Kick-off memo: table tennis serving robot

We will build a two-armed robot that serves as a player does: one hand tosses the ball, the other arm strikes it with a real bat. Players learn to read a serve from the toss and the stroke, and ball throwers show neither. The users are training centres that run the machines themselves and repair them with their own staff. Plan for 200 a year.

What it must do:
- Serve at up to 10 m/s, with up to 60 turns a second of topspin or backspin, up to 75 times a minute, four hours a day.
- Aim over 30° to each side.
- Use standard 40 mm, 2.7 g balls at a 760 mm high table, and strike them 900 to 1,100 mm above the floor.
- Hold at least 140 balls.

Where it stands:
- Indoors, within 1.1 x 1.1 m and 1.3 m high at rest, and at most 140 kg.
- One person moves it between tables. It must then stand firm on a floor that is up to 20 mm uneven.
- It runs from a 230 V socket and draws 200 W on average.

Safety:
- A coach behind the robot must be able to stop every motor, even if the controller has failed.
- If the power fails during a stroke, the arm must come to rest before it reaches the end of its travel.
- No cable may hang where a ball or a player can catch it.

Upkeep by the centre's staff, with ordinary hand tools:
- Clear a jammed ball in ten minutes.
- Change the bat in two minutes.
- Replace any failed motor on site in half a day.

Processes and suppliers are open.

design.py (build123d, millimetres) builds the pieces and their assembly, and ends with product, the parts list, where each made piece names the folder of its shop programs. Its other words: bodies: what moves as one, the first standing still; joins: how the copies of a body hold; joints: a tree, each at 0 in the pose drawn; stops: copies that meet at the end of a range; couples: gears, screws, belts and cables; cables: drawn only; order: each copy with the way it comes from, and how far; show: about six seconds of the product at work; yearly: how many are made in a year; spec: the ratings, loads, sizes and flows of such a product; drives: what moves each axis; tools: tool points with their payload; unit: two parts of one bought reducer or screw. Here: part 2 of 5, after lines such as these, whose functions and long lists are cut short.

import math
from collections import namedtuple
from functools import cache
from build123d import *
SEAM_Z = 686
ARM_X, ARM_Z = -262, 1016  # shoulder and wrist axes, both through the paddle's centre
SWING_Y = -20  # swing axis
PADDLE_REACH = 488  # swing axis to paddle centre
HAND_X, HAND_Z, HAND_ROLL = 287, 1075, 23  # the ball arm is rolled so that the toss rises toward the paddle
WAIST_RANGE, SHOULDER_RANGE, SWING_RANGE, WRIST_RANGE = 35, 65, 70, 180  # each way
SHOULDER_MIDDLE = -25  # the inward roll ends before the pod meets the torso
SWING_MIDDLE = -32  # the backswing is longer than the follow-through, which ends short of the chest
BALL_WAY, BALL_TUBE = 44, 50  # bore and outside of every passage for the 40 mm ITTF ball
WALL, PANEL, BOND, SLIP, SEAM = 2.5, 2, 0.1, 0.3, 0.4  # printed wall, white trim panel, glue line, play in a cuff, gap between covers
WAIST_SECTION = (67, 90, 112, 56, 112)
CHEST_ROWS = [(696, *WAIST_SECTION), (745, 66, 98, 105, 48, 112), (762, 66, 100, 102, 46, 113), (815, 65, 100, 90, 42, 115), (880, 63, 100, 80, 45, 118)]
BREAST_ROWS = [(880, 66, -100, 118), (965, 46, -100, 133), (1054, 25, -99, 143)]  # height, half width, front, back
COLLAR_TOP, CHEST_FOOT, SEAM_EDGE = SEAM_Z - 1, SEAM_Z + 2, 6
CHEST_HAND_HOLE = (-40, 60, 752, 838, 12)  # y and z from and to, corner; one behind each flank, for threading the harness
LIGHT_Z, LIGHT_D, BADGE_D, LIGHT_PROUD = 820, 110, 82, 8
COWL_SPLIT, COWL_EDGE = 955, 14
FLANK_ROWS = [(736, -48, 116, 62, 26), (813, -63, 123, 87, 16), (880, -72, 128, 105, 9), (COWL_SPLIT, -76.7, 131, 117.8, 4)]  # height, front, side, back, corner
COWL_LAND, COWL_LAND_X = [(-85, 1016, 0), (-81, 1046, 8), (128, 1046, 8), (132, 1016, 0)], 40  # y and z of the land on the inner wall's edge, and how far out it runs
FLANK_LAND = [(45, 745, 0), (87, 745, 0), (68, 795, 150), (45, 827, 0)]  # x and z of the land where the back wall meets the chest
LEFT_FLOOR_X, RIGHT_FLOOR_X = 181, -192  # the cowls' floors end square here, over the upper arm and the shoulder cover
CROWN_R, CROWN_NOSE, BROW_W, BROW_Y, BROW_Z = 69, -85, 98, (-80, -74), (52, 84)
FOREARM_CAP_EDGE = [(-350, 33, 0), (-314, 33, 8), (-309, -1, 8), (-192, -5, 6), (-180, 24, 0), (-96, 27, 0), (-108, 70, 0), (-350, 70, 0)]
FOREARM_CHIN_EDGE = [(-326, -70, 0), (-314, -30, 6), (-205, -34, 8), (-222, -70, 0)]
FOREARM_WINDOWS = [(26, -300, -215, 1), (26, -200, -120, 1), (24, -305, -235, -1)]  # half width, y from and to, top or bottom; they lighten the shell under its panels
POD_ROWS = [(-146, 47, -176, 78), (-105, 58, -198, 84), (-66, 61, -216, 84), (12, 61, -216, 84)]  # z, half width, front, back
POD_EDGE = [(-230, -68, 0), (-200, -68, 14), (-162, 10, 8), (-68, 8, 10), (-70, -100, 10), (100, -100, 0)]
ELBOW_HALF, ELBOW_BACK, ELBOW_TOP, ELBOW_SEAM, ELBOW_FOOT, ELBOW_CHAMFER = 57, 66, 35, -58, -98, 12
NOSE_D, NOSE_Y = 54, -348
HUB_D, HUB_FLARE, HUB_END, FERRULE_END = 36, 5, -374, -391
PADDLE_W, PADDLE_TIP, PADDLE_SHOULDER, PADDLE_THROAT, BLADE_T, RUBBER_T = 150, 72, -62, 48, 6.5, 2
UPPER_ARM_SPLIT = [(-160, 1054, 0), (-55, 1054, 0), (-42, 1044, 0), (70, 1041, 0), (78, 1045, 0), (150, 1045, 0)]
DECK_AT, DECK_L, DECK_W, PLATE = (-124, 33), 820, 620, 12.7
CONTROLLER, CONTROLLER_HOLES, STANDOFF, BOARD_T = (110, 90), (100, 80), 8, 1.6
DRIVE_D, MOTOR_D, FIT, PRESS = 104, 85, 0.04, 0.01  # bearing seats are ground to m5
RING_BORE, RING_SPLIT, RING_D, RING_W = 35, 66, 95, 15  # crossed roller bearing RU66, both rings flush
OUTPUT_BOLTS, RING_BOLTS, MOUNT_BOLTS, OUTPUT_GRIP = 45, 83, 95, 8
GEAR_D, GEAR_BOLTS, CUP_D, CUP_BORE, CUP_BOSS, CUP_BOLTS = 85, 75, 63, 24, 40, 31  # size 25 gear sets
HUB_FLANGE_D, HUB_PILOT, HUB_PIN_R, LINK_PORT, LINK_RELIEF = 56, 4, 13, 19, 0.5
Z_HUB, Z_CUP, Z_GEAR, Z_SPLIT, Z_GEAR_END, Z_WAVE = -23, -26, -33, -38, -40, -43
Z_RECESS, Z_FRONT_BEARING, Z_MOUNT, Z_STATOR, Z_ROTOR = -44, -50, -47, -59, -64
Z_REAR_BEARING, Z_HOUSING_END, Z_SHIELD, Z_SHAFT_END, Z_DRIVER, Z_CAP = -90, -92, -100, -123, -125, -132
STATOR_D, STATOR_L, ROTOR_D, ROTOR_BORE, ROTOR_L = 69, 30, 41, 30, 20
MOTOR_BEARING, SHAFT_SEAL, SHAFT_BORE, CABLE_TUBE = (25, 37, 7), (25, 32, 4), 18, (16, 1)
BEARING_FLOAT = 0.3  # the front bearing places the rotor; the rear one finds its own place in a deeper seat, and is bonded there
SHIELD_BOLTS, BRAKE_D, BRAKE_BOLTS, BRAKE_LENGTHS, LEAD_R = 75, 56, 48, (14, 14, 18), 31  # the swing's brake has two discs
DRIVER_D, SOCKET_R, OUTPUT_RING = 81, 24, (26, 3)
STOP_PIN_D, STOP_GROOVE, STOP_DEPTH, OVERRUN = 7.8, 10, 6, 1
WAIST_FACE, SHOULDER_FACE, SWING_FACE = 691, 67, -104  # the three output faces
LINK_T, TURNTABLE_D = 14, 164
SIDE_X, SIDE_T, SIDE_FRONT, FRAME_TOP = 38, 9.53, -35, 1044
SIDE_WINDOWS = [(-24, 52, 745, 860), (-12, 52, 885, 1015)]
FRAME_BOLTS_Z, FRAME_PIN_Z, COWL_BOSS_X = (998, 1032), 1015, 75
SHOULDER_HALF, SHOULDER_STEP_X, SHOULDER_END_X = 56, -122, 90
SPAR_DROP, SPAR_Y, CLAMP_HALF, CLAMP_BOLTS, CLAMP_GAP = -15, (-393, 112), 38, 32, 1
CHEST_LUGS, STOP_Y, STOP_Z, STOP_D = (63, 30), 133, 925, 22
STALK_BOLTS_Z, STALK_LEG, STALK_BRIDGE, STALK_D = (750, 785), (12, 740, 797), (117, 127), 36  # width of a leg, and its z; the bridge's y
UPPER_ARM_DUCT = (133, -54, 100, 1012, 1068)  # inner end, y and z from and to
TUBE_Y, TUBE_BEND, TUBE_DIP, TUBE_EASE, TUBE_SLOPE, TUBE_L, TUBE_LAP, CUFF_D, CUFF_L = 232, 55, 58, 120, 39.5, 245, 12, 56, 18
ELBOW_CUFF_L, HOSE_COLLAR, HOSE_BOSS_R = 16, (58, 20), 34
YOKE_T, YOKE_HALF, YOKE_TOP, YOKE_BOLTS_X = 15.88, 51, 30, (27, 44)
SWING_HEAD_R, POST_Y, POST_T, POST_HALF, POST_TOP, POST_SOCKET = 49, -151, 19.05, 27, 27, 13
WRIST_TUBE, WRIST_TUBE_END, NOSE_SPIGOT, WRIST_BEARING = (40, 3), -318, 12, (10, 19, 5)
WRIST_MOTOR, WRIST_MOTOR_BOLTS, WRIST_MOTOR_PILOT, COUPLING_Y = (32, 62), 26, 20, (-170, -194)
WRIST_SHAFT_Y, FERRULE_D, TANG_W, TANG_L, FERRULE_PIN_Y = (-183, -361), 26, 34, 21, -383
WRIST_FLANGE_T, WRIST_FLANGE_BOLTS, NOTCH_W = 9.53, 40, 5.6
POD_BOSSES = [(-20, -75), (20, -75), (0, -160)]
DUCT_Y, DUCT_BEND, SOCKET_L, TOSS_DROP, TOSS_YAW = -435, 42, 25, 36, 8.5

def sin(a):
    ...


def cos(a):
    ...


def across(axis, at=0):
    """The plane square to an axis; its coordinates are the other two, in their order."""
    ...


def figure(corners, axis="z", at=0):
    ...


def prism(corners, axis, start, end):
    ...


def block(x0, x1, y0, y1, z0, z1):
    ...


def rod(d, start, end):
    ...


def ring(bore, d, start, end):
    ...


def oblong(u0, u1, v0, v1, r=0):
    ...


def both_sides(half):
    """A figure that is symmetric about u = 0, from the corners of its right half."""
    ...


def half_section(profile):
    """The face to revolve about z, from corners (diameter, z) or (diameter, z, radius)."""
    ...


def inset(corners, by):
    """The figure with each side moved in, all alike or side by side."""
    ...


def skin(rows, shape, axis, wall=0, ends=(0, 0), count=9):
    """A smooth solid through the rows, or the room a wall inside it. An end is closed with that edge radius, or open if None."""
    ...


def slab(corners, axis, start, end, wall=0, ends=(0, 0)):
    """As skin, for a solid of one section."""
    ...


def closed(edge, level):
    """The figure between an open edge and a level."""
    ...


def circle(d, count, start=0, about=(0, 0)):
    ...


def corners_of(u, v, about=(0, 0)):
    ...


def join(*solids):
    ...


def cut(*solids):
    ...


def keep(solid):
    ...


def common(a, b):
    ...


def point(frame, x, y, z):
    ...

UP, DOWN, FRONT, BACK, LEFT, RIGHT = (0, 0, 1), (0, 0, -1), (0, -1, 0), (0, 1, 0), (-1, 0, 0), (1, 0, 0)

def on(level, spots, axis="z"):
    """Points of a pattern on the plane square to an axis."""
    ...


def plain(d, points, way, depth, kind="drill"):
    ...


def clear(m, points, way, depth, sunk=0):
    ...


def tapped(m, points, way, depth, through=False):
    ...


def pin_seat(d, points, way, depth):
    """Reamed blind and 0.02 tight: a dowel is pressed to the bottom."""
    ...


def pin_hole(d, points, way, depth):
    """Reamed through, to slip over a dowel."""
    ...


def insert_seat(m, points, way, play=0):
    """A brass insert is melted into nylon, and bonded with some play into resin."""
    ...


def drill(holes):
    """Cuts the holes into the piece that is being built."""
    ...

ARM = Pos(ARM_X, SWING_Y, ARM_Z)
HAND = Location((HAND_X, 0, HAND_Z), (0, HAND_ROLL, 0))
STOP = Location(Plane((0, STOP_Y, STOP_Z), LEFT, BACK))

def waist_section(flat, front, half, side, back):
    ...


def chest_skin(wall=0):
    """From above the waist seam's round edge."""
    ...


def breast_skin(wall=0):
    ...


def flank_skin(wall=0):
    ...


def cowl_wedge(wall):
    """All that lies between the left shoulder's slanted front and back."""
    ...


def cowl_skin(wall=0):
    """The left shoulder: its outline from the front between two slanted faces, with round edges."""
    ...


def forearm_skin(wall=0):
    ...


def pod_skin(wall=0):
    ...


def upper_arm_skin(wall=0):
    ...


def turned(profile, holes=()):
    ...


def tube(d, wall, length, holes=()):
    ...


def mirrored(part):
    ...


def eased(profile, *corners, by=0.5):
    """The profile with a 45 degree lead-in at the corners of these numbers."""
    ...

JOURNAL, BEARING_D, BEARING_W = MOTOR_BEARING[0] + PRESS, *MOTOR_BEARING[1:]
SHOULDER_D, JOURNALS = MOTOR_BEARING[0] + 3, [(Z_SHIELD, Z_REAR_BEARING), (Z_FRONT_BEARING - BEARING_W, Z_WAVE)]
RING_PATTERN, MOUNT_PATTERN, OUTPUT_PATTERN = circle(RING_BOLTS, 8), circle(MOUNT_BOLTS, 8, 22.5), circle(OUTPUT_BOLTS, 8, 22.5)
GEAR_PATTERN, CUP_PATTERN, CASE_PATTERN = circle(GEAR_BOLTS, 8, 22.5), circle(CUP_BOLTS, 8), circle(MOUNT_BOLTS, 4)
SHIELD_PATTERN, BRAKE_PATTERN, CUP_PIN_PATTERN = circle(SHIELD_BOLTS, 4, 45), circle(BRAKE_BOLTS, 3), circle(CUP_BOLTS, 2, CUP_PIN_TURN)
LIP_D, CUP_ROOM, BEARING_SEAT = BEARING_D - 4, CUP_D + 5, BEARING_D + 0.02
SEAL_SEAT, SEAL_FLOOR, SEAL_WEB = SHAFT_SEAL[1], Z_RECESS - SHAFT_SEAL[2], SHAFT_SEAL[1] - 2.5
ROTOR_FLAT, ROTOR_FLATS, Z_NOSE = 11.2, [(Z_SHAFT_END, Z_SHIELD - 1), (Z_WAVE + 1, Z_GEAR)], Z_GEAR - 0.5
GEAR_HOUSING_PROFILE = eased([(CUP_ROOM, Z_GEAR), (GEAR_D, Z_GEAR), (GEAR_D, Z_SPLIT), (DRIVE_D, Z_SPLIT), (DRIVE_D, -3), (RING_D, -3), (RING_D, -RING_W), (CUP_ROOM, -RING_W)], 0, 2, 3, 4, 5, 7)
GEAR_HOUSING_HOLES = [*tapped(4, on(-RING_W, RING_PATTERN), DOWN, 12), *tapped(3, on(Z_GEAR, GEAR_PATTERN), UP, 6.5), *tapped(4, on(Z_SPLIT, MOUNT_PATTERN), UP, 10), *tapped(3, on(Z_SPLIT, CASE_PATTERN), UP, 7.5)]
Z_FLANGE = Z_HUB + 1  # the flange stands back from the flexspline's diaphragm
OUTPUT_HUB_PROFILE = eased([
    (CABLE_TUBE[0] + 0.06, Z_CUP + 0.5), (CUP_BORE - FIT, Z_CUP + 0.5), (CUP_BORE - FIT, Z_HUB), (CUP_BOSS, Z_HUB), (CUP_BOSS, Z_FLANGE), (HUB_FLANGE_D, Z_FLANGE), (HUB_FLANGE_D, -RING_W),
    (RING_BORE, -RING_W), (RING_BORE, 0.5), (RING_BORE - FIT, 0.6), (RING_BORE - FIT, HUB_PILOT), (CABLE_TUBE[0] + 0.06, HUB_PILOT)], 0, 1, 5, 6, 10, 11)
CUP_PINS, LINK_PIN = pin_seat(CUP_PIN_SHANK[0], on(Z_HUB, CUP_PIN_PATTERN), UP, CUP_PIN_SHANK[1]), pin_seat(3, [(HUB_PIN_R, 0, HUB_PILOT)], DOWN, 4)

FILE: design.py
OUTPUT_HUB_HOLES = [*tapped(4, on(Z_FLANGE, OUTPUT_PATTERN), UP, -RING_W - Z_FLANGE, True), *tapped(3, on(Z_HUB, CUP_PATTERN), UP, 5.8), *CUP_PINS, *LINK_PIN]

MOTOR_HOUSING_PROFILE = eased([
    (STATOR_D + FIT, Z_HOUSING_END), (MOTOR_D - FIT, Z_HOUSING_END), (MOTOR_D - FIT, Z_MOUNT), (DRIVE_D, Z_MOUNT), (DRIVE_D, Z_SPLIT), (GEAR_D, Z_SPLIT), (GEAR_D, Z_RECESS),
    (SEAL_SEAT, Z_RECESS), (SEAL_SEAT, SEAL_FLOOR), (SEAL_WEB, SEAL_FLOOR), (SEAL_WEB, Z_FRONT_BEARING + 0.5), (LIP_D, Z_FRONT_BEARING + 0.5), (LIP_D, Z_FRONT_BEARING),
    (BEARING_SEAT, Z_FRONT_BEARING), (BEARING_SEAT, Z_FRONT_BEARING - BEARING_W), (STATOR_D - 4, Z_FRONT_BEARING - BEARING_W), (STATOR_D - 4, Z_STATOR), (STATOR_D + FIT, Z_STATOR)], 0, 1, 3, 4, 5, 7, 14)
CASE_SCREWS = clear(3, on(Z_MOUNT, CASE_PATTERN), UP, Z_SPLIT - Z_MOUNT, 3.2)
MOTOR_HOUSING_HOLES = [*clear(4, on(Z_MOUNT, MOUNT_PATTERN), UP, Z_SPLIT - Z_MOUNT), *CASE_SCREWS, *tapped(3, on(Z_HOUSING_END, SHIELD_PATTERN), UP, 7.5)]

ROTOR_SHAFT_PROFILE = eased([
    (SHAFT_BORE, Z_SHAFT_END), (CUP_BORE - FIT, Z_SHAFT_END), (CUP_BORE - FIT, Z_SHIELD), (JOURNAL, Z_SHIELD), (JOURNAL, Z_REAR_BEARING), (SHOULDER_D, Z_REAR_BEARING), (SHOULDER_D, Z_ROTOR - ROTOR_L), (ROTOR_BORE - FIT, Z_ROTOR - ROTOR_L),
    (ROTOR_BORE - FIT, Z_ROTOR), (ROTOR_BORE + 3, Z_ROTOR), (ROTOR_BORE + 3, Z_ROTOR + 3), (SHOULDER_D, Z_ROTOR + 3), (SHOULDER_D, Z_FRONT_BEARING - BEARING_W), (JOURNAL, Z_FRONT_BEARING - BEARING_W),
    (JOURNAL, Z_WAVE), (CUP_BORE - FIT, Z_WAVE), (CUP_BORE - FIT, Z_NOSE), (SHAFT_BORE, Z_NOSE)], 1, 3, 7, 14, 16, by=0.3)

Z_SHIELD_LIP = Z_REAR_BEARING - BEARING_W - BEARING_FLOAT
END_SHIELD_PROFILE = eased([
    (LIP_D, Z_SHIELD), (MOTOR_D - 0.5, Z_SHIELD), (MOTOR_D - 0.5, Z_HOUSING_END), (STATOR_D, Z_HOUSING_END), (STATOR_D, Z_REAR_BEARING), (BEARING_SEAT, Z_REAR_BEARING), (BEARING_SEAT, Z_SHIELD_LIP), (LIP_D, Z_SHIELD_LIP)], 1, 4, 5)
END_SHIELD_HOLES = [*clear(3, on(Z_SHIELD, SHIELD_PATTERN), UP, Z_HOUSING_END - Z_SHIELD), *tapped(3, on(Z_SHIELD, BRAKE_PATTERN), UP, Z_REAR_BEARING - Z_SHIELD, True), *plain(5, [(-LEAD_R, 0, Z_SHIELD)], UP, Z_REAR_BEARING - Z_SHIELD)]

Z_BOARD_BACK, Z_TUBE_END = Z_DRIVER - BOARD_T, Z_SHAFT_END - 1.5 - OUTPUT_RING[1]
CABLE_TUBE_L = HUB_PILOT - Z_TUBE_END
DRIVER_SOCKETS = [(0, SOCKET_R), (0, -SOCKET_R)]  # in, and on to the next driver
CAP_D, CAP_RIM, CAP_WALL, CAP_LEDGE, CAP_FLOOR, CAP_PORT = MOTOR_D - 0.4, Z_SHIELD - 0.2, 1.5, 68, Z_BOARD_BACK - 2, 22
CAP_PROFILE = eased([(CAP_PORT, Z_CAP), (CAP_D, Z_CAP), (CAP_D, CAP_RIM), (CAP_D - 2 * CAP_WALL, CAP_RIM), (CAP_D - 2 * CAP_WALL, Z_BOARD_BACK), (CAP_LEDGE, Z_BOARD_BACK), (CAP_LEDGE, CAP_FLOOR), (CAP_PORT, CAP_FLOOR)], 0, 1, 3, 7)
CAP_SCREWS = clear(3, on(Z_CAP, SHIELD_PATTERN), UP, Z_BOARD_BACK - Z_CAP, 3.2)
CAP_HOLES = CAP_SCREWS + plain(17, on(Z_CAP, DRIVER_SOCKETS), UP, CAP_FLOOR - Z_CAP)


@cache
def make_gear_housing():
    return turned(GEAR_HOUSING_PROFILE, GEAR_HOUSING_HOLES)


@cache
def make_output_hub():
    return turned(OUTPUT_HUB_PROFILE, OUTPUT_HUB_HOLES)


@cache
def make_motor_housing():
    return turned(MOTOR_HOUSING_PROFILE, MOTOR_HOUSING_HOLES)


@cache
def make_rotor_shaft():
    """A flat at each end drives the gear set's input and the brake's hub."""
    with BuildPart() as shaft:
        revolve(half_section(ROTOR_SHAFT_PROFILE), Axis.Z)
        cut(*[block(ROTOR_FLAT - FIT / 2, CUP_BORE, -CUP_BORE, CUP_BORE, *span) for span in ROTOR_FLATS])
    return shaft.part


@cache
def make_end_shield():
    return turned(END_SHIELD_PROFILE, END_SHIELD_HOLES)


@cache
def make_cable_tube():
    """Turns with the output: it keeps the harness off the rotor, and brings the joint's angle back to the driver."""
    return tube(*CABLE_TUBE, CABLE_TUBE_L)


@cache
def make_drive_cap():
    """Clamps the driver's rim, and is the heat sink of its bridge."""
    return turned(CAP_PROFILE, CAP_HOLES)


def stop_groove(middle, swing):
    """The arc in which a drive's stop pin runs: it ends just past the joint's range."""
    reach = swing + OVERRUN - math.degrees((STOP_GROOVE - STOP_PIN_D) / RING_BOLTS)
    with BuildSketch() as groove:
        with BuildLine():
            arc = CenterArc((0, 0), RING_BOLTS / 2, middle - reach, 2 * reach)
        SlotArc(arc, STOP_GROOVE)
    return groove.sketch


PILOT_DEPTH, RELIEF_RING = HUB_PILOT + 0.5, (RING_SPLIT - 2, DRIVE_D)


def output_seat(thickness, middle, swing):
    """Cuts a link's seat on a drive into the face z = 0: pilot bore, cable way, relief over the fixed race, and stop groove."""
    cut(Solid.revolve(half_section([(0, 0), (RING_BORE + 1, 0), (RING_BORE, 0.5), (RING_BORE, PILOT_DEPTH), (LINK_PORT, PILOT_DEPTH), (LINK_PORT, thickness), (0, thickness)]), 360, Axis.Z))
    cut(ring(*RELIEF_RING, 0, LINK_RELIEF))
    extrude(stop_groove(middle, swing), STOP_DEPTH, dir=UP, mode=Mode.SUBTRACT)


def output_pin(thickness, toward):
    """The hole for the hub's dowel, which clocks the link; the dowel lies toward the stop pin."""
    return pin_hole(3, [(HUB_PIN_R * cos(toward), HUB_PIN_R * sin(toward), thickness)], DOWN, thickness - PILOT_DEPTH)


def output_screws(thickness):
    return clear(4, on(thickness, OUTPUT_PATTERN), DOWN, thickness, thickness - OUTPUT_GRIP)


def mount_seat(x, y, thickness):
    """Cuts the bore that takes a drive's motor housing, led in from the face z = thickness."""
    cut(Pos(x, y) * Solid.revolve(half_section([(0, 0), (MOTOR_D, 0), (MOTOR_D, thickness - 0.5), (MOTOR_D + 1, thickness), (0, thickness)]), 360, Axis.Z))


# ======================================================================== Torso frame
FRAME_FOOT = WAIST_FACE + LINK_T
SHOULDER_Y = SWING_Y + SHOULDER_FACE - Z_MOUNT  # front of the shoulder plate
SHOULDER_BACK, SIDE_BACK, SIDE_MIDDLE = SHOULDER_Y + PLATE, SHOULDER_Y - PLATE, SIDE_X + SIDE_T / 2
SPAR_X, SPAR_Z = HAND_X + SPAR_DROP * sin(HAND_ROLL), HAND_Z + SPAR_DROP * cos(HAND_ROLL)
SIDE_FOOT_BOLTS, SIDE_FOOT_PINS = (-40, 2, 44), (-19, 23)
FRAME_PATTERN = [(side * SIDE_MIDDLE, z) for side in (-1, 1) for z in FRAME_BOLTS_Z]
FRAME_PIN_HOLES = pin_hole(4, on(PLATE, [(side * SIDE_MIDDLE, FRAME_PIN_Z) for side in (-1, 1)]), DOWN, PLATE)
COWL_PATTERN = [(side * COWL_BOSS_X, z) for side in (-1, 1) for z in (980, 1030)]
BREAST_PATTERN, SHOULDER_COVER_PATTERN = [(0, 975), (0, 1025)], [(ARM_X + 72, ARM_Z + side * 40) for side in (-1, 1)]
SHOULDER_PORT = (-106, ARM_Z)

TURNTABLE_STOP = (90, WAIST_RANGE)
TURNTABLE_SIDE_SCREWS = clear(5, on(0, [(side * SIDE_MIDDLE, y) for side in (-1, 1) for y in SIDE_FOOT_BOLTS]), UP, LINK_T, 5.5)
TURNTABLE_HOLES = [
    *output_screws(LINK_T), *output_pin(LINK_T, 90), *TURNTABLE_SIDE_SCREWS, *tapped(4, on(LINK_T, corners_of(*CHEST_LUGS)), DOWN, LINK_T, True),
    *pin_hole(4, on(LINK_T, [(side * SIDE_MIDDLE, y) for side in (-1, 1) for y in SIDE_FOOT_PINS]), DOWN, LINK_T),
]


@cache
def make_turntable():
    with BuildPart() as table:
        with BuildSketch():
            Circle(TURNTABLE_D / 2)
        extrude(amount=LINK_T)
        output_seat(LINK_T, *TURNTABLE_STOP)
        drill(TURNTABLE_HOLES)
    return table.part


SIDE_OUTLINE = [(-50, FRAME_FOOT, 2), (56, FRAME_FOOT, 2), (SIDE_BACK, STALK_LEG[1] - 8, 10), (SIDE_BACK, FRAME_TOP, 2), (SIDE_FRONT, FRAME_TOP, 2), (SIDE_FRONT, 900, 60)]
SIDE_PINS = pin_seat(4, [(y, FRAME_FOOT, SIDE_T / 2) for y in SIDE_FOOT_PINS], BACK, 8)
SIDE_FRONT_PIN, SIDE_BACK_PIN = (pin_seat(4, [(y, FRAME_PIN_Z, SIDE_T / 2)], way, 8) for y, way in ((SIDE_FRONT, RIGHT), (SIDE_BACK, LEFT)))
SIDE_HOLES = [
    *SIDE_PINS, *SIDE_FRONT_PIN, *SIDE_BACK_PIN,
    *tapped(5, [(SIDE_BACK, z, SIDE_T / 2) for z in STALK_BOLTS_Z], LEFT, 16),
    *tapped(5, [(y, FRAME_FOOT, SIDE_T / 2) for y in SIDE_FOOT_BOLTS], BACK, 13),
    *tapped(6, [(SIDE_FRONT, z, SIDE_T / 2) for z in FRAME_BOLTS_Z], RIGHT, 14),
    *tapped(6, [(SIDE_BACK, z, SIDE_T / 2) for z in FRAME_BOLTS_Z], LEFT, 16.5),
]


@cache
def make_side_plate():
    with BuildPart() as plate:
        extrude(figure(SIDE_OUTLINE), SIDE_T, dir=UP)
        for window in SIDE_WINDOWS:
            extrude(figure(oblong(*window, 14)), SIDE_T, dir=UP, mode=Mode.SUBTRACT)
        drill(SIDE_HOLES)
    return plate.part


SHOULDER_OUTLINE = [(ARM_X - SHOULDER_HALF, ARM_Z - SHOULDER_HALF, 14), (SHOULDER_END_X, ARM_Z - SHOULDER_HALF, 6), (SHOULDER_END_X, FRAME_TOP, 6), (SHOULDER_STEP_X + 20, FRAME_TOP, 10), (SHOULDER_STEP_X, ARM_Z + SHOULDER_HALF, 6), (ARM_X - SHOULDER_HALF, ARM_Z + SHOULDER_HALF, 14)]
SHOULDER_MOUNT = clear(4, on(0, circle(MOUNT_BOLTS, 8, 22.5, (ARM_X, ARM_Z))), UP, PLATE)
SHOULDER_FRAME_SCREWS = clear(6, on(0, FRAME_PATTERN), UP, PLATE)
SHOULDER_HOLES = [
    *SHOULDER_MOUNT, *SHOULDER_FRAME_SCREWS, *FRAME_PIN_HOLES, *plain(16, on(0, [SHOULDER_PORT]), UP, PLATE),
    *tapped(4, on(0, COWL_PATTERN + BREAST_PATTERN + SHOULDER_COVER_PATTERN), UP, PLATE, True),
]


@cache
def make_shoulder_plate():
    with BuildPart() as plate:
        extrude(figure(SHOULDER_OUTLINE), PLATE, dir=UP)
        mount_seat(ARM_X, ARM_Z, PLATE)
        drill(SHOULDER_HOLES)
    return plate.part


SADDLE_TOP, BRACKET_FOOT, BRACKET_NECK, UPPER_COVER_X, UPPER_SHELL_X = SPAR_Z - CLAMP_GAP / 2, 986, 1018, 228, 266
BRACKET_OUTLINE = [(-52, BRACKET_FOOT, 4), (62, BRACKET_FOOT, 30), (122, BRACKET_NECK, 30), (SPAR_X + CLAMP_HALF, BRACKET_NECK, 20), (SPAR_X + CLAMP_HALF, SADDLE_TOP, 0), (112, SADDLE_TOP, 10), (90, FRAME_TOP, 10), (-52, FRAME_TOP, 4)]
BRACKET_FRAME_SCREWS = clear(6, on(PLATE, FRAME_PATTERN), DOWN, PLATE)
SPAR_PIN = pin_seat(4, [(SPAR_X, SPAR_Z - BALL_TUBE / 2 + 0.5, PLATE / 2)], FRONT, 14)  # sets the spar's roll and place, and with them the aim of the toss
BRACKET_HOLES = [
    *BRACKET_FRAME_SCREWS, *FRAME_PIN_HOLES, *SPAR_PIN,
    *tapped(5, [(SPAR_X + side * CLAMP_BOLTS, SADDLE_TOP, PLATE / 2) for side in (-1, 1)], FRONT, 12),
    *tapped(4, [(UPPER_COVER_X, SADDLE_TOP, PLATE / 2)], FRONT, 10),
    *tapped(4, [(UPPER_SHELL_X, BRACKET_NECK, PLATE / 2)], BACK, 10),
    *plain(8, on(PLATE, [(COWL_BOSS_X, COWL_PATTERN[1][1])]), DOWN, PLATE),
]
BRACKETS_Y = (SIDE_FRONT, SHOULDER_Y)  # their back faces


@cache
def make_arm_bracket():
    with BuildPart() as bracket:
        extrude(figure(BRACKET_OUTLINE), PLATE, dir=UP)
        cut(rod(BALL_TUBE, (SPAR_X, SPAR_Z, 0), (SPAR_X, SPAR_Z, PLATE)))
        drill(BRACKET_HOLES)
    return bracket.part


CLAMP_EAR = 20
CLAMP_SCREWS = clear(5, [(side * CLAMP_BOLTS, CLAMP_EAR, PLATE / 2) for side in (-1, 1)], FRONT, CLAMP_EAR)


@cache
def make_spar_clamp():
    with BuildPart() as clamp:
        extrude(figure(both_sides([(CLAMP_HALF, CLAMP_GAP / 2, 0), (CLAMP_HALF, CLAMP_EAR, 0), (25, CLAMP_EAR, 7), (14, 32, 16)])), PLATE, dir=UP)
        cut(rod(BALL_TUBE, (0, 0, 0), (0, 0, PLATE)))
        drill(CLAMP_SCREWS)
    return clamp.part


# ======================================================================== Torso covers
def cover_boss(points, way, length, m=4, grip=5):
    """Hollow pillars that bear on the frame at these points; the screws go down them along way."""
    return [rod(13, p, p - Vector(way) * length) for p in points], clear(m, [p - Vector(way) * length for p in points], way, length, length - grip)


CHEST_FRONT, LIGHT_POCKET, LIGHT_BOARD_D = -CHEST_ROWS[-1][2], 12, 100
LIGHT = Location(Plane((0, CHEST_FRONT, LIGHT_Z), RIGHT, FRONT))
LIGHT_PATTERN, LIGHT_PORT = circle(50, 3, 90), (0, 0)
LIGHT_INSERTS = insert_seat(3, [point(LIGHT, *spot, -LIGHT_POCKET) for spot in LIGHT_PATTERN], BACK, BOND)
CHEST_SCREWS = clear(4, on(FRAME_FOOT + 5, corners_of(*CHEST_LUGS)), DOWN, 5)  # reached from above with a long key


def stalk_legs(play, end):
    """They stand on the side plates' back edges."""
    width, foot, top = STALK_LEG
    return [prism(oblong(x - width / 2 - play, x + width / 2 + play, foot - play, top + play, 3), "y", SIDE_BACK, end) for x in (-SIDE_MIDDLE, SIDE_MIDDLE)]


@cache
def make_chest_shell():
    lug_x, lug_y = CHEST_LUGS
    with BuildPart() as chest:
        section, lip_top = waist_section(*WAIST_SECTION), CHEST_ROWS[0][0]
        join(chest_skin(), slab(section, "z", CHEST_FOOT, lip_top, 0, (SEAM_EDGE, 0)))
        cut(chest_skin(WALL))
        cut(slab(section, "z", CHEST_FOOT, lip_top - WALL, WALL + BOND, (SEAM_EDGE, None)))
        for side in (-1, 1):  # shelves on the turntable
            join(common(block(side * (lug_x - 9), side * 120, -lug_y - 9, lug_y + 9, FRAME_FOOT, FRAME_FOOT + 5), chest_skin(WALL / 2)))
        cut(rod(TURNTABLE_D + 3, (0, 0, SEAM_Z), (0, 0, FRAME_FOOT - 5)), block(-SIDE_X - SIDE_T - 1, SIDE_X + SIDE_T + 1, 0, SIDE_BACK + 1, SEAM_Z, FRAME_FOOT - 5))
        join(LIGHT * rod(LIGHT_D - 1, (0, 0, -1), (0, 0, -LIGHT_POCKET - WALL)), *[LIGHT * rod(9, (*spot, -LIGHT_POCKET), (*spot, -LIGHT_POCKET - 6)) for spot in LIGHT_PATTERN])
        cut(LIGHT * rod(LIGHT_D - 6, (0, 0, 2), (0, 0, -LIGHT_POCKET)))
        cut(LIGHT * rod(16, (*LIGHT_PORT, 0), (*LIGHT_PORT, -20)))
        cut(*stalk_legs(0.5, STALK_BRIDGE[0]), prism(oblong(*CHEST_HAND_HOLE), "x", -120, 120))
        drill(CHEST_SCREWS + LIGHT_INSERTS)
    return chest.part


FRAME_WAY = block(-140, 140, SIDE_FRONT - PLATE - 9, SHOULDER_BACK + 8, 870, FRAME_TOP + 2)
BREAST_BOSSES, BREAST_SCREWS = cover_boss(on(SHOULDER_BACK, BREAST_PATTERN, "y"), FRONT, 40)


def stop_key(play):
    return block(-1.5 - play, 1.5 + play, 0, STOP_D / 2 + 1.8 + play, -WALL, 0)


@cache
def make_breast_cover():
    """The stop button stands on its back, at hand height and out of the paddle's reach"""
    pad = oblong(-24, 24, -27, 27, 8)
    with BuildPart() as cover:
        join(breast_skin(), STOP * prism(pad, "z", -20, 0))
        cut(breast_skin(WALL))
        cut(FRAME_WAY, STOP * prism(inset(pad, WALL), "z", -30, -WALL))
        cut(STOP * rod(STOP_D + 0.5, (0, 0, -WALL), (0, 0, 0)), STOP * stop_key(0.2))  # IEC 60947-5-1 hole D22, with its keyway
        join(*[common(boss, breast_skin(WALL / 2)) for boss in BREAST_BOSSES])
        drill(BREAST_SCREWS)
    return cover.part


@cache
def plain_flank():
    """The cowl's lower part; the cowl is higher than the printer's vat and is split under the arm"""
    with BuildPart() as flank:
        join(flank_skin())
        cut(flank_skin(WALL))
        join(common(block(60, 140, -40, 70, 850, 856), flank_skin(WALL / 2)))  # bonding rib
        cut(chest_skin(-BOND))
        cut(breast_skin(-SEAM))
        cut(block(0, BREAST_ROWS[1][1], -120, 160, 700, 1000))
        cut(prism(FLANK_LAND, "y", 0, 160))
    return flank.part


@cache
def make_left_flank():
    """Its tongue closes the slot by which the cowl goes over the upper arm."""
    side, (_, front, back, foot, _) = FLANK_ROWS[-1][2], UPPER_ARM_DUCT
    with BuildPart() as flank:
        join(plain_flank())
        join(block(side - WALL, side, front - 1 + SEAM, back + 1 - SEAM, COWL_SPLIT - 1, foot))
    return flank.part


@cache
def make_right_flank():
    return mirrored(plain_flank())


COWL_BOSSES, COWL_SCREWS = cover_boss(on(SHOULDER_BACK, COWL_PATTERN[2:], "y"), FRONT, 30)


@cache
def plain_cowl():
    with BuildPart() as cowl:
        join(cowl_skin())
        cut(cowl_skin(WALL))
        keep(block(0, 400, -200, 200, COWL_SPLIT + BOND, 1200))
        cut(skin(BREAST_ROWS, lambda half, front, back: oblong(-half, half, front - 20, back + 40, 9), "z", -SEAM, (None, 5), count=5))
        cut(common(FRAME_WAY, block(0, 60, -200, 200, 0, 1200)))
        cut(prism(COWL_LAND, "x", 0, COWL_LAND_X))
        join(*[common(boss, cowl_skin(WALL / 2)) for boss in COWL_BOSSES])
        drill(COWL_SCREWS)
    return cowl.part


@cache
def make_left_cowl():
    inner, front, back, _, top = UPPER_ARM_DUCT
    with BuildPart() as cowl:
        join(plain_cowl())
        cut(upper_arm_skin(-1))
        cut(block(inner - 15, 240, front - 1, back + 1, 900, top + 1))
        cut(block(inner, LEFT_FLOOR_X, front - 1, back + 1, 900, top + 2 * WALL))
    return cowl.part


@cache
def make_right_cowl():
    def vent_way(back):
        return ARM * block(-32, 32, -50, back, 0, CROWN_R)

    with BuildPart() as cowl:
        mirror(plain_cowl(), Plane.YZ)
        cut(ARM * rod(2 * CROWN_R + 4, (0, -150, 0), (0, 200, 0)))
        cut(ARM * block(0, 112, -42, ELBOW_BACK + 2, 0, CROWN_R))  # relief for the elbow at full roll
        cut(vent_way(81))  # squares the floor's edges over the crown's vents
        cut(block(-240, SHOULDER_STEP_X + 3, SHOULDER_Y - 1, 200, 900, ARM_Z + SHOULDER_HALF + 1))
        for way in (vent_way(200), block(RIGHT_FLOOR_X, SHOULDER_STEP_X, SHOULDER_Y - 1, 200, ARM_Z, ARM_Z + CROWN_R)):  # the floor ends square up to the back wall
            cut(common(way, cowl_wedge(WALL).mirror(Plane.YZ)))
    return cowl.part


LIGHT_RING_PROFILE = [(0, 0), (LIGHT_D - 11, 0), (LIGHT_D - 11, -2.5), (LIGHT_D - 6 - 2 * BOND, -2.5), (LIGHT_D - 6 - 2 * BOND, BOND), (LIGHT_D, BOND), (LIGHT_D - 4, LIGHT_PROUD, 5), (BADGE_D + 0.3, LIGHT_PROUD), (BADGE_D + 0.3, 3), (0, 3)]
BADGE_PROFILE = eased([(0, 3), (BADGE_D, 3), (BADGE_D, LIGHT_PROUD + 4), (0, LIGHT_PROUD + 4)], 2, by=2)
LIGHT_RING_SCREWS = [hole._replace(head=6, sunk=7) for hole in plain(3.2, on(3, LIGHT_PATTERN), DOWN, LIGHT_POCKET + 3)]
LIGHT_BOARD_HOLES = plain(3.2, on(BOARD_T, LIGHT_PATTERN), DOWN, BOARD_T)


@cache
def make_light_ring():
    """Three screws under the badge hold it and the light board, so that both come out to the front."""
    with BuildPart() as ring:
        revolve(half_section(LIGHT_RING_PROFILE), Axis.Z)
        join(prism([(-7, -LIGHT_D / 2 + 3), (0, -LIGHT_D / 2 - 6, 1.5), (7, -LIGHT_D / 2 + 3)], "z", 1, 4))  # the pointer
        join(*[rod(d, (*spot, 0), (*spot, foot)) for spot in LIGHT_PATTERN for d, foot in ((9, -6), (7, BOARD_T - LIGHT_POCKET))])
        drill(LIGHT_RING_SCREWS)
    return ring.part


@cache
def make_badge():
    return turned(BADGE_PROFILE)


@cache
def make_light_board():
    with BuildPart() as board:
        with BuildSketch():
            Circle(LIGHT_BOARD_D / 2)
        extrude(amount=BOARD_T)
        drill(LIGHT_BOARD_HOLES)
    return board.part


SHOULDER_COVER_BOSSES, SHOULDER_COVER_SCREWS = cover_boss(on(SHOULDER_BACK, SHOULDER_COVER_PATTERN, "y"), FRONT, 110)


@cache
def make_shoulder_cover():
    """Covers the shoulder drive's tail, its plugs and the loop that takes up the twist, and leads the cable to the torso"""
    tail = SWING_Y + SHOULDER_FACE - Z_CAP + 36
    plan = [(ARM_X - SHOULDER_HALF, SHOULDER_Y, 0), (SHOULDER_STEP_X, SHOULDER_Y, 0), (SHOULDER_STEP_X, SHOULDER_BACK + 20, 0), (ARM_X + 66, tail, 40), (ARM_X - SHOULDER_HALF, tail, 16)]

    def body(wall):
        solid = prism(inset(plan, wall), "z", ARM_Z - SHOULDER_HALF + wall, ARM_Z + SHOULDER_HALF - wall)
        return solid.fillet(14 - wall, [e for e in solid.edges() if abs(e.tangent_at(0.5).Z) < 0.1 and e.center().Y > SHOULDER_BACK + 15])

    with BuildPart() as cover:
        join(body(0))
        cut(body(WALL))
        join(*[common(boss, body(WALL / 2)) for boss in SHOULDER_COVER_BOSSES])
        cut(block(-400, 0, 0, SHOULDER_BACK, 900, 1100), block(SHOULDER_STEP_X - 5, 0, 0, SHOULDER_BACK + 16, ARM_Z - 10, ARM_Z + 10))
        drill(SHOULDER_COVER_SCREWS)
    return cover.part


# ======================================================================== Elbow link
YOKE = ARM * Location(across("y", SHOULDER_FACE))
YOKE_FRONT, SHELF_FOOT = SHOULDER_FACE - YOKE_T, SWING_FACE - Z_MOUNT
SHELF_PATTERN, SHELF_PINS_X = [side * x for side in (-1, 1) for x in YOKE_BOLTS_X], [side * sum(YOKE_BOLTS_X) / 2 for side in (-1, 1)]
ELBOW_SCREW_Y, ELBOW_SCREW_Z, SKIRT_BOLTS_X = SHOULDER_FACE - YOKE_T / 2 - 1, (-38, -18), (-15, 15)
YOKE_STOP, SWING_STOP = (-90 - SHOULDER_MIDDLE, SHOULDER_RANGE), (90 + SWING_MIDDLE, SWING_RANGE)
YOKE_OUTLINE = both_sides([(YOKE_HALF, SHELF_FOOT, 2), (YOKE_HALF, YOKE_TOP - 10, 4), (YOKE_HALF - 10, YOKE_TOP, 4)])
YOKE_SHELF_SCREWS = clear(5, on(0, [(x, SHELF_FOOT + PLATE / 2) for x in SHELF_PATTERN]), UP, YOKE_T, 5.5)

YOKE_HOLES = [
    *output_screws(YOKE_T), *output_pin(YOKE_T, -90), *YOKE_SHELF_SCREWS, *pin_hole(4, on(0, [(x, SHELF_FOOT + PLATE / 2) for x in SHELF_PINS_X]), UP, YOKE_T),
    *[hole for side in (-1, 1) for hole in tapped(3, [(side * YOKE_HALF, z, SHOULDER_FACE - ELBOW_SCREW_Y) for z in ELBOW_SCREW_Z], (-side, 0, 0), 7)],
    *tapped(3, [(x, SHELF_FOOT, SHOULDER_FACE - ELBOW_SCREW_Y) for x in SKIRT_BOLTS_X], BACK, 7),
]


@cache
def make_yoke_plate():
    """On the shoulder's output"""
    with BuildPart() as plate:
        extrude(figure(YOKE_OUTLINE), YOKE_T, dir=UP)
        output_seat(YOKE_T, *YOKE_STOP)
        drill(YOKE_HOLES)
    return plate.part


SHELF = ARM * Location((0, 0, SHELF_FOOT + PLATE), (0, 180, 0))
SHELF_OUTLINE = both_sides([(DRIVE_D / 2, -DRIVE_D / 2, DRIVE_D / 2), (DRIVE_D / 2, YOKE_FRONT, 2)])
SHELF_MOUNT = clear(4, on(0, MOUNT_PATTERN), UP, PLATE)
SHELF_PINS = pin_seat(4, [(x, YOKE_FRONT, PLATE / 2) for x in SHELF_PINS_X], FRONT, 8)
SHELF_HOLES = [*SHELF_MOUNT, *SHELF_PINS, *tapped(5, [(x, YOKE_FRONT, PLATE / 2) for x in SHELF_PATTERN], FRONT, 11)]


@cache
def make_yoke_shelf():
    """Carries the swing drive"""
    with BuildPart() as shelf:
        extrude(figure(SHELF_OUTLINE), PLATE, dir=UP)
        mount_seat(0, 0, PLATE)
        drill(SHELF_HOLES)
    return shelf.part


ELBOW_SCREWS = [hole for side in (-1, 1) for hole in clear(3, [(side * ELBOW_HALF, ELBOW_SCREW_Y, z) for z in ELBOW_SCREW_Z], (-side, 0, 0), ELBOW_HALF - YOKE_HALF, 2)]
SKIRT_SCREWS = clear(3, [(x, ELBOW_SCREW_Y, SHELF_FOOT - 4) for x in SKIRT_BOLTS_X], UP, 4)


def elbow_plan(back, corner=3):
    return both_sides([(ELBOW_HALF, -ELBOW_HALF, ELBOW_HALF - 1), (ELBOW_HALF, back, corner)])


@cache
def make_elbow_cover():
    with BuildPart() as cover:
        for wall, mode in ((0, Mode.ADD), (WALL, Mode.SUBTRACT)):
            solid = prism(inset(elbow_plan(2 * ELBOW_BACK, 20), wall), "z", ELBOW_SEAM - wall, ELBOW_TOP - wall)
            add(solid.chamfer(ELBOW_CHAMFER - wall / 2, None, solid.edges().group_by(Axis.Z)[-1]), mode=mode)
        join(*[rod(10, hole.at + hole.way, hole.at + hole.way * hole.depth) for hole in ELBOW_SCREWS])
        cut(block(-70, 70, ELBOW_BACK, 200, -100, 100))
        cut(prism(inset(elbow_plan(ELBOW_BACK + ELBOW_CHAMFER, 25), ELBOW_CHAMFER + 8), "z", 0, ELBOW_TOP))  # the plugs stand up under the crown, and the warm air rises there
        drill(ELBOW_SCREWS)
    return cover.part


@cache
def make_elbow_crown():
    """Rolls in the cowl's arch; its nose and upright brow reach over the forearm."""
    plan, (foot, top) = inset(elbow_plan(ELBOW_BACK + ELBOW_CHAMFER, ELBOW_CHAMFER + 2), ELBOW_CHAMFER), BROW_Z
    barrel, hollow = (rod(2 * (CROWN_R - wall), (0, CROWN_NOSE + wall, 0), (0, 80, 0)) for wall in (0, WALL))
    with BuildPart() as crown:
        join(prism(both_sides([(BROW_W / 2, foot, 0), (BROW_W / 2 - 1, top, 4)]), "y", *BROW_Y), common(block(-BROW_W, BROW_W, -100, -25, foot, top), barrel))
        cut(hollow)
        join(common(prism(plan, "z", ELBOW_TOP, top), barrel))
        cut(common(prism(inset(plan, WALL), "z", 0, top), hollow))
        cut(rod(DRIVE_D + 2, (0, ELBOW_BACK - WALL - 1, 0), (0, 80, 0)))
        with BuildSketch(Plane.XY.offset(foot)), Locations((0, 20)), GridLocations(9, 0, 6, 1):  # vents under the cowl
            SlotOverall(60, 4, rotation=90)
        extrude(amount=top - foot, mode=Mode.SUBTRACT)
    return crown.part


@cache
def make_elbow_skirt():
    with BuildPart() as skirt:
        join(prism(elbow_plan(ELBOW_BACK), "z", ELBOW_FOOT, ELBOW_SEAM - 2 * SEAM))
        cut(prism(inset(elbow_plan(ELBOW_BACK), WALL), "z", ELBOW_FOOT, ELBOW_SEAM))
        join(block(-24, 24, DRIVE_D / 2 + 0.6, ELBOW_BACK - 1, SHELF_FOOT - 4, SHELF_FOOT))  # lug under the yoke plate
        drill(SKIRT_SCREWS)
    return skirt.part


# ======================================================================== Swing link
SWING = ARM * Location((0, 0, SWING_FACE), (0, 180, 0))
POST = ARM * Location(across("y", POST_Y))
POST_FRONT, POST_MIDDLE, POST_BOLTS_X, POST_PINS_X = POST_Y - POST_T, POST_Y - POST_T / 2, (-17, 17), (-7.5, 7.5)
SWING_OUTLINE = both_sides([(POST_HALF, POST_FRONT, 4), (SWING_HEAD_R, -10, 100), (SWING_HEAD_R, SWING_HEAD_R, SWING_HEAD_R - 1)])
SWING_WINDOW = both_sides([(13, -142, 10), (19, -88, 10)])
SWING_POST_SCREWS = clear(6, on(LINK_T, [(x, POST_MIDDLE) for x in POST_BOLTS_X]), DOWN, LINK_T, 6.5)
SWING_HOLES = [
    *output_screws(LINK_T), *output_pin(LINK_T, 90), *SWING_POST_SCREWS, *pin_hole(4, on(LINK_T, [(x, POST_MIDDLE) for x in POST_PINS_X]), DOWN, LINK_T),
    *tapped(4, on(LINK_T, POD_BOSSES), DOWN, LINK_T, True),
]


@cache
def make_swing_plate():
    """On the swing drive's output"""
    with BuildPart() as plate:
        extrude(figure(SWING_OUTLINE), LINK_T, dir=UP)
        extrude(figure(SWING_WINDOW), LINK_T, dir=UP, mode=Mode.SUBTRACT)
        output_seat(LINK_T, *SWING_STOP)
        drill(SWING_HOLES)
    return plate.part


WRIST_MOTOR_PATTERN, WRIST_DRIVER_PATTERN, FOREARM_SCREW_Z = circle(WRIST_MOTOR_BOLTS, 4, 45), [(-20, -50), (20, -50)], (-36,)
POST_OUTLINE = both_sides([(POST_HALF, SWING_FACE, 2), (POST_HALF, POST_TOP, 5)])
POST_WINDOW, POST_FLOOR, WRIST_FLANGE_PATTERN = oblong(-11, 11, -84, -32, 9), POST_T - POST_SOCKET, corners_of(WRIST_FLANGE_BOLTS / 2, WRIST_FLANGE_BOLTS / 2)
POST_FLANGE_SCREWS = clear(4, on(0, WRIST_FLANGE_PATTERN), UP, POST_T)
POST_SEAT = WRIST_TUBE[0] + 0.2
POST_MOTOR_SCREWS = clear(3, on(POST_FLOOR, WRIST_MOTOR_PATTERN), DOWN, POST_FLOOR)
POST_PINS = pin_seat(4, [(x, SWING_FACE, POST_T / 2) for x in POST_PINS_X], BACK, 8)
POST_HOLES = [
    *POST_MOTOR_SCREWS, *POST_FLANGE_SCREWS, *POST_PINS, *tapped(3, on(0, WRIST_DRIVER_PATTERN), UP, 7.5),
    *tapped(6, [(x, SWING_FACE, POST_T / 2) for x in POST_BOLTS_X], BACK, 14),
    *[hole for side in (-1, 1) for hole in tapped(4, [(side * POST_HALF, z, POST_T / 2) for z in FOREARM_SCREW_Z], (-side, 0, 0), 9)],
]


@cache
def make_swing_post():
    """Holds the wrist tube and the wrist motor"""
    with BuildPart() as post:
        extrude(figure(POST_OUTLINE), POST_T, dir=UP)
        extrude(figure(POST_WINDOW), POST_T, dir=UP, mode=Mode.SUBTRACT)
        revolve(half_section([(0, 0), (WRIST_MOTOR_PILOT, 0), (WRIST_MOTOR_PILOT, POST_FLOOR), (POST_SEAT, POST_FLOOR), (POST_SEAT, POST_T - 0.5), (POST_SEAT + 1, POST_T), (0, POST_T)]), Axis.Z, mode=Mode.SUBTRACT)
        drill(POST_HOLES)
    return post.part


WRIST = ARM * Location(across("y"))  # z runs forward along the paddle's stem
WRIST_JOURNAL, WRIST_BEARING_D, WRIST_BEARING_W = WRIST_BEARING
TUBE_START, NOSE_BACK, NOSE_FRONT = POST_FLOOR - POST_Y, -WRIST_TUBE_END - NOSE_SPIGOT, -NOSE_Y
WRIST_TUBE_L, TUBE_BORE = -WRIST_TUBE_END - TUBE_START, WRIST_TUBE[0] - 2 * WRIST_TUBE[1]
NOSE_SEAT, NOSE_LIP, HUB_BORE = WRIST_BEARING_D + 0.02, WRIST_BEARING_D - 2.5, WRIST_JOURNAL
NOSE_PROFILE = eased([
    (NOSE_SEAT, NOSE_BACK), (TUBE_BORE - 0.2, NOSE_BACK), (TUBE_BORE - 0.2, -WRIST_TUBE_END), (WRIST_TUBE[0], -WRIST_TUBE_END), (WRIST_TUBE[0], NOSE_FRONT - 12), (NOSE_D, NOSE_FRONT - 12), (NOSE_D, NOSE_FRONT),
    (NOSE_SEAT, NOSE_FRONT), (NOSE_SEAT, NOSE_FRONT - WRIST_BEARING_W), (NOSE_LIP, NOSE_FRONT - WRIST_BEARING_W), (NOSE_LIP, NOSE_BACK + WRIST_BEARING_W), (NOSE_SEAT, NOSE_BACK + WRIST_BEARING_W)], 0, 1, 5, 6, 7)
SHAFT_BACK, SHAFT_FRONT = (-y for y in WRIST_SHAFT_Y)
CLIP_D, CLIP_W, FLAT_DEPTH, FLAT_L = 8, 1.05, 0.5, 9
SHAFT_D = WRIST_JOURNAL - FIT / 2  # slides through both bearings, and is bonded in them
SHAFT_ROUNDS = [(SHAFT_D, SHAFT_BACK, NOSE_BACK - CLIP_W), (CLIP_D, NOSE_BACK - CLIP_W, NOSE_BACK), (SHAFT_D, NOSE_BACK, SHAFT_FRONT)]
WRIST_SHAFT_PROFILE = eased([(0, SHAFT_BACK), *[(d, z) for d, *span in SHAFT_ROUNDS for z in span], (0, SHAFT_FRONT)], 1, 2 * len(SHAFT_ROUNDS))
HUB_SCREWS_Z, COUPLING_SCREWS_Z = (SHAFT_FRONT - 6, SHAFT_FRONT + 5), (5 - COUPLING_Y[0], SHAFT_BACK + 5)
HUB_NOTCHES = [(z - NOTCH_W / 2, z + NOTCH_W / 2) for z in HUB_SCREWS_Z]  # closed at both ends, so that a slack screw still traps the paddle
SHAFT_FLATS = [(SHAFT_BACK, SHAFT_BACK + FLAT_L), HUB_NOTCHES[0]]
WRIST_HUB_PROFILE = eased([
    (HUB_BORE, NOSE_FRONT), (WRIST_JOURNAL + 2.5, NOSE_FRONT), (WRIST_JOURNAL + 2.5, NOSE_FRONT + 0.5), (NOSE_D, NOSE_FRONT + 0.5), (NOSE_D, NOSE_FRONT + 2), (HUB_D, NOSE_FRONT + HUB_FLARE),
    (HUB_D, -HUB_END), (FERRULE_D, -HUB_END), (FERRULE_D, SHAFT_FRONT), (HUB_BORE, SHAFT_FRONT)], 6, 7)
HUB_STEP = HUB_D / 2 + 1
WRIST_HUB_HOLES = [*tapped(4, [(HUB_D / 2, 0, HUB_SCREWS_Z[0])], LEFT, HUB_D / 2 - 3, True), *tapped(4, [(HUB_D / 2, 0, HUB_SCREWS_Z[1])], LEFT, 6, True)]
FERRULE_PROFILE = eased([(0, SHAFT_FRONT + 0.5), (FERRULE_D - FIT, SHAFT_FRONT + 0.5), (FERRULE_D - FIT, -HUB_END), (FERRULE_D + 2, -HUB_END), (HUB_D, -FERRULE_END - 5), (HUB_D, -FERRULE_END), (0, -FERRULE_END)], 1)
FERRULE_HOLES = plain(3.98, [(HUB_D / 2, 0, -FERRULE_PIN_Y)], LEFT, HUB_D, "ream")
FERRULE_FLAT = FERRULE_D / 2 - 1
SLOT_W, SLOT_FLOOR = BLADE_T + 0.35, -FERRULE_END - TANG_L + 4.5


WRIST_FLANGE_HOLES = tapped(4, on(WRIST_FLANGE_T, WRIST_FLANGE_PATTERN), DOWN, WRIST_FLANGE_T, True)
WRIST_TUBE_HOLES = plain(5, [(WRIST_TUBE[0] / 2, 0, COUPLING_SCREWS_Z[1] - TUBE_START)], LEFT, WRIST_TUBE[1] + 1)


@cache
def make_wrist_flange():
    """Bonded on the wrist tube, it takes the stroke's bending into the post"""
    with BuildPart() as flange:
        with BuildSketch():
            RectangleRounded(2 * POST_HALF, 2 * POST_HALF, 5)
        extrude(amount=WRIST_FLANGE_T)
        revolve(half_section([(0, 0), (POST_SEAT, 0), (POST_SEAT, WRIST_FLANGE_T - 0.5), (POST_SEAT + 1, WRIST_FLANGE_T), (0, WRIST_FLANGE_T)]), Axis.Z, mode=Mode.SUBTRACT)
        drill(WRIST_FLANGE_HOLES)
    return flange.part


@cache
def make_wrist_tube():
    """The hole lets a key reach the coupling"""
    return tube(*WRIST_TUBE, WRIST_TUBE_L, WRIST_TUBE_HOLES)


@cache
def make_wrist_nose():
    return turned(NOSE_PROFILE)


@cache
def make_wrist_shaft():
    with BuildPart() as shaft:
        revolve(half_section(WRIST_SHAFT_PROFILE), Axis.Z)
        cut(*[block(WRIST_JOURNAL / 2 - FLAT_DEPTH, 10, -10, 10, *flat) for flat in SHAFT_FLATS])
    return shaft.part


@cache
def make_wrist_hub():
    """One set screw frees the paddle. The flared foot is stepped at top and bottom."""
    with BuildPart() as hub:
        revolve(half_section(WRIST_HUB_PROFILE), Axis.Z)
        cut(*[block(-NOSE_D, 0, side * HUB_STEP, side * NOSE_D, NOSE_FRONT, -HUB_END) for side in (-1, 1)])
        drill(WRIST_HUB_HOLES)
    return hub.part


@cache
def make_paddle_ferrule():
    with BuildPart() as ferrule:
        revolve(half_section(FERRULE_PROFILE), Axis.Z)
        cut(block(-SLOT_W / 2, SLOT_W / 2, -HUB_D, HUB_D, SLOT_FLOOR, -FERRULE_END))
        cut(block(FERRULE_FLAT, HUB_D, -HUB_D, HUB_D, *HUB_NOTCHES[1]))  # the flat clocks the blade
        drill(FERRULE_HOLES)
    return ferrule.part


PADDLE = ARM * Location(Plane((0, -PADDLE_REACH, 0), BACK, RIGHT))  # x runs from the paddle's centre to its throat
THROAT_X = PADDLE_REACH + FERRULE_END - 0.2
PADDLE_HALF = [(THROAT_X, PADDLE_THROAT / 2, 0), (-PADDLE_SHOULDER, PADDLE_W / 2, 52), (-PADDLE_TIP, PADDLE_W / 2, PADDLE_W / 2 - 1)]
PADDLE_OUTLINE = [*PADDLE_HALF, *[(x, -y, r) for x, y, r in PADDLE_HALF[::-1]]]
BLADE_HOLES = plain(4.2, [(PADDLE_REACH + FERRULE_PIN_Y, 0, BLADE_T)], DOWN, BLADE_T)


@cache
def make_paddle_blade():
    end = PADDLE_REACH - SLOT_FLOOR - 0.3
    with BuildPart() as blade:
        extrude(figure([*PADDLE_OUTLINE, (THROAT_X, -TANG_W / 2, 3.5), (end, -FERRULE_D / 2, 1), (end, FERRULE_D / 2, 1), (THROAT_X, TANG_W / 2, 3.5)]), BLADE_T, dir=UP)
        drill(BLADE_HOLES)
    return blade.part


@cache
def make_paddle_rubber():
    with BuildPart() as rubber:
        extrude(figure(PADDLE_OUTLINE), RUBBER_T, dir=UP)
    return rubber.part


FOREARM_BOSSES, FOREARM_SCREWS = (sum(lists, []) for lists in zip(*[cover_boss([Vector(side * POST_HALF, POST_MIDDLE, z) for z in FOREARM_SCREW_Z], (-side, 0, 0), 32) for side in (-1, 1)]))


def panel_windows(windows):
    return [prism(oblong(-half, half, front, back, 10), "z", 0, side * 80) for half, front, back, side in windows]


def trim_panel(skin_of, edge):
    """A white panel, bonded on a limb's dark shell."""
    with BuildPart() as panel:
        join(skin_of(-PANEL - BOND))
        keep(prism(edge, "x", -80, 80))
        cut(skin_of(-BOND))
    return panel.part


@cache
def make_forearm_shell():
    """Slides on from the front, over the wrist and the post."""
    with BuildPart() as shell:
        join(forearm_skin())
        cut(forearm_skin(WALL))
        cut(block(-POST_HALF - 1, POST_HALF + 1, POST_FRONT - 2, 0, -80, POST_TOP + 2), rod(NOSE_D + 0.6, (0, NOSE_Y, 0), (0, NOSE_Y + 20, 0)))
        cut(*panel_windows(FOREARM_WINDOWS))
        join(*[common(boss, forearm_skin(WALL / 2)) for boss in FOREARM_BOSSES])
        drill(FOREARM_SCREWS)
    return shell.part


@cache
def make_forearm_cap():
    return trim_panel(forearm_skin, FOREARM_CAP_EDGE)


@cache
def make_forearm_chin():
    return trim_panel(forearm_skin, FOREARM_CHIN_EDGE)


POD_PILLARS, POD_SCREWS = cover_boss(on(SWING_FACE - LINK_T, POD_BOSSES), UP, SWING_FACE - LINK_T - POD_ROWS[0][0])


@cache
def make_pod():
    """The white keel of the swing link: its cheeks flank the forearm, and its tail runs under the elbow."""
    with BuildPart() as pod:
        join(pod_skin())
        cut(pod_skin(WALL))
        keep(prism(closed(POD_EDGE, -200), "x", -80, 80))
        join(*POD_PILLARS)
        drill(POD_SCREWS)
    return pod.part


# ======================================================================== Ball arm
SPAR = HAND * Location(Plane((0, SPAR_Y[0], SPAR_DROP), LEFT, BACK))  # z runs back from the spar's front end, y is the hand's up
SPAR_L, TUBE_WALL = SPAR_Y[1] - SPAR_Y[0], (BALL_TUBE - BALL_WAY) / 2
SOCKET_WAYS, SOCKET_SCREW_Y, BALL_ARM_SCREWS_Y = [RIGHT, LEFT, UP], SPAR_Y[0] + SOCKET_L / 2, (-330, -210)
ELBOW_CUFF_SCREW_Y, SPAR_DOWN = SPAR_Y[1] - ELBOW_CUFF_L / 2, Vector(-sin(HAND_ROLL), -cos(HAND_ROLL), 0)
SPAR_HOLES = [
    *[hole for way in (RIGHT, LEFT, BACK) for hole in tapped(3, [Vector(way) * BALL_TUBE / 2 + Vector(0, 0, SOCKET_L / 2)], -Vector(way), TUBE_WALL + 0.5, True)],
    *[hole for side in (1, -1) for hole in tapped(3, [(side * BALL_TUBE / 2, 0, ELBOW_CUFF_SCREW_Y - SPAR_Y[0])], (-side, 0, 0), TUBE_WALL + 0.5, True)],
    *tapped(3, [(0, -BALL_TUBE / 2, y - SPAR_Y[0]) for y in BALL_ARM_SCREWS_Y], BACK, TUBE_WALL + 0.5, True),
    *pin_hole(4, [SPAR_DOWN * BALL_TUBE / 2 + Vector(0, 0, SIDE_FRONT - PLATE / 2 - SPAR_Y[0])], -SPAR_DOWN, TUBE_WALL + 0.5),
]


@cache
def make_spar():
    """Carries the hand, and is the balls' way through the arm"""
    return tube(BALL_TUBE, TUBE_WALL, SPAR_L, SPAR_HOLES)


UPPER_COVER_BOSSES, UPPER_COVER_SCREWS = cover_boss([Vector(UPPER_COVER_X, y - PLATE / 2, SADDLE_TOP) for y in BRACKETS_Y], DOWN, 45)
UPPER_SHELL_BOSSES, UPPER_SHELL_SCREWS = cover_boss([Vector(UPPER_SHELL_X, y - PLATE / 2, BRACKET_NECK) for y in BRACKETS_Y], UP, 40)
ARM_CABLE, ARM_CABLE_WAY = (-33, -8), 12  # in the rolled frame; the way passes the plug


@cache
def upper_arm_case():
    inner, front, back, foot, top = UPPER_ARM_DUCT
    with BuildPart() as case:
        join(upper_arm_skin())
        join(prism(oblong(front, back, foot, top, 6), "x", inner, 250))
        cut(upper_arm_skin(WALL))
        cut(prism(inset(oblong(front, back, foot, top, 6), WALL), "x", inner - 1, 251))
        cut(rod(BALL_TUBE + 1.5, (SPAR_X, -200, SPAR_Z), (SPAR_X, 0, SPAR_Z)), rod(CUFF_D + 1.5, (SPAR_X, 100, SPAR_Z), (SPAR_X, 200, SPAR_Z)))
    return case.part


@cache
def make_upper_arm_cover():
    """Lifts off the spar and the hand's lead by open slots."""
    lead = point(HAND, ARM_CABLE[0], 0, ARM_CABLE[1])
    with BuildPart() as cover:
        join(upper_arm_case())
        cut(prism(closed([(y, z + SEAM, r) for y, z, r in UPPER_ARM_SPLIT], 900), "x", 100, 400))
        cut(block(SPAR_X - BALL_TUBE / 2 - 0.5, SPAR_X + BALL_TUBE / 2 + 0.5, -200, -120, 900, SPAR_Z), block(SPAR_X - CUFF_D / 2 - 0.5, SPAR_X + CUFF_D / 2 + 0.5, 100, 200, 900, SPAR_Z))
        cut(prism(oblong(lead.X - 4, SPAR_X, 900, lead.Z + 4, 4), "y", -200, -120))
        join(*[common(boss, upper_arm_skin(WALL / 2)) for boss in UPPER_COVER_BOSSES])
        drill(UPPER_COVER_SCREWS)
    return cover.part
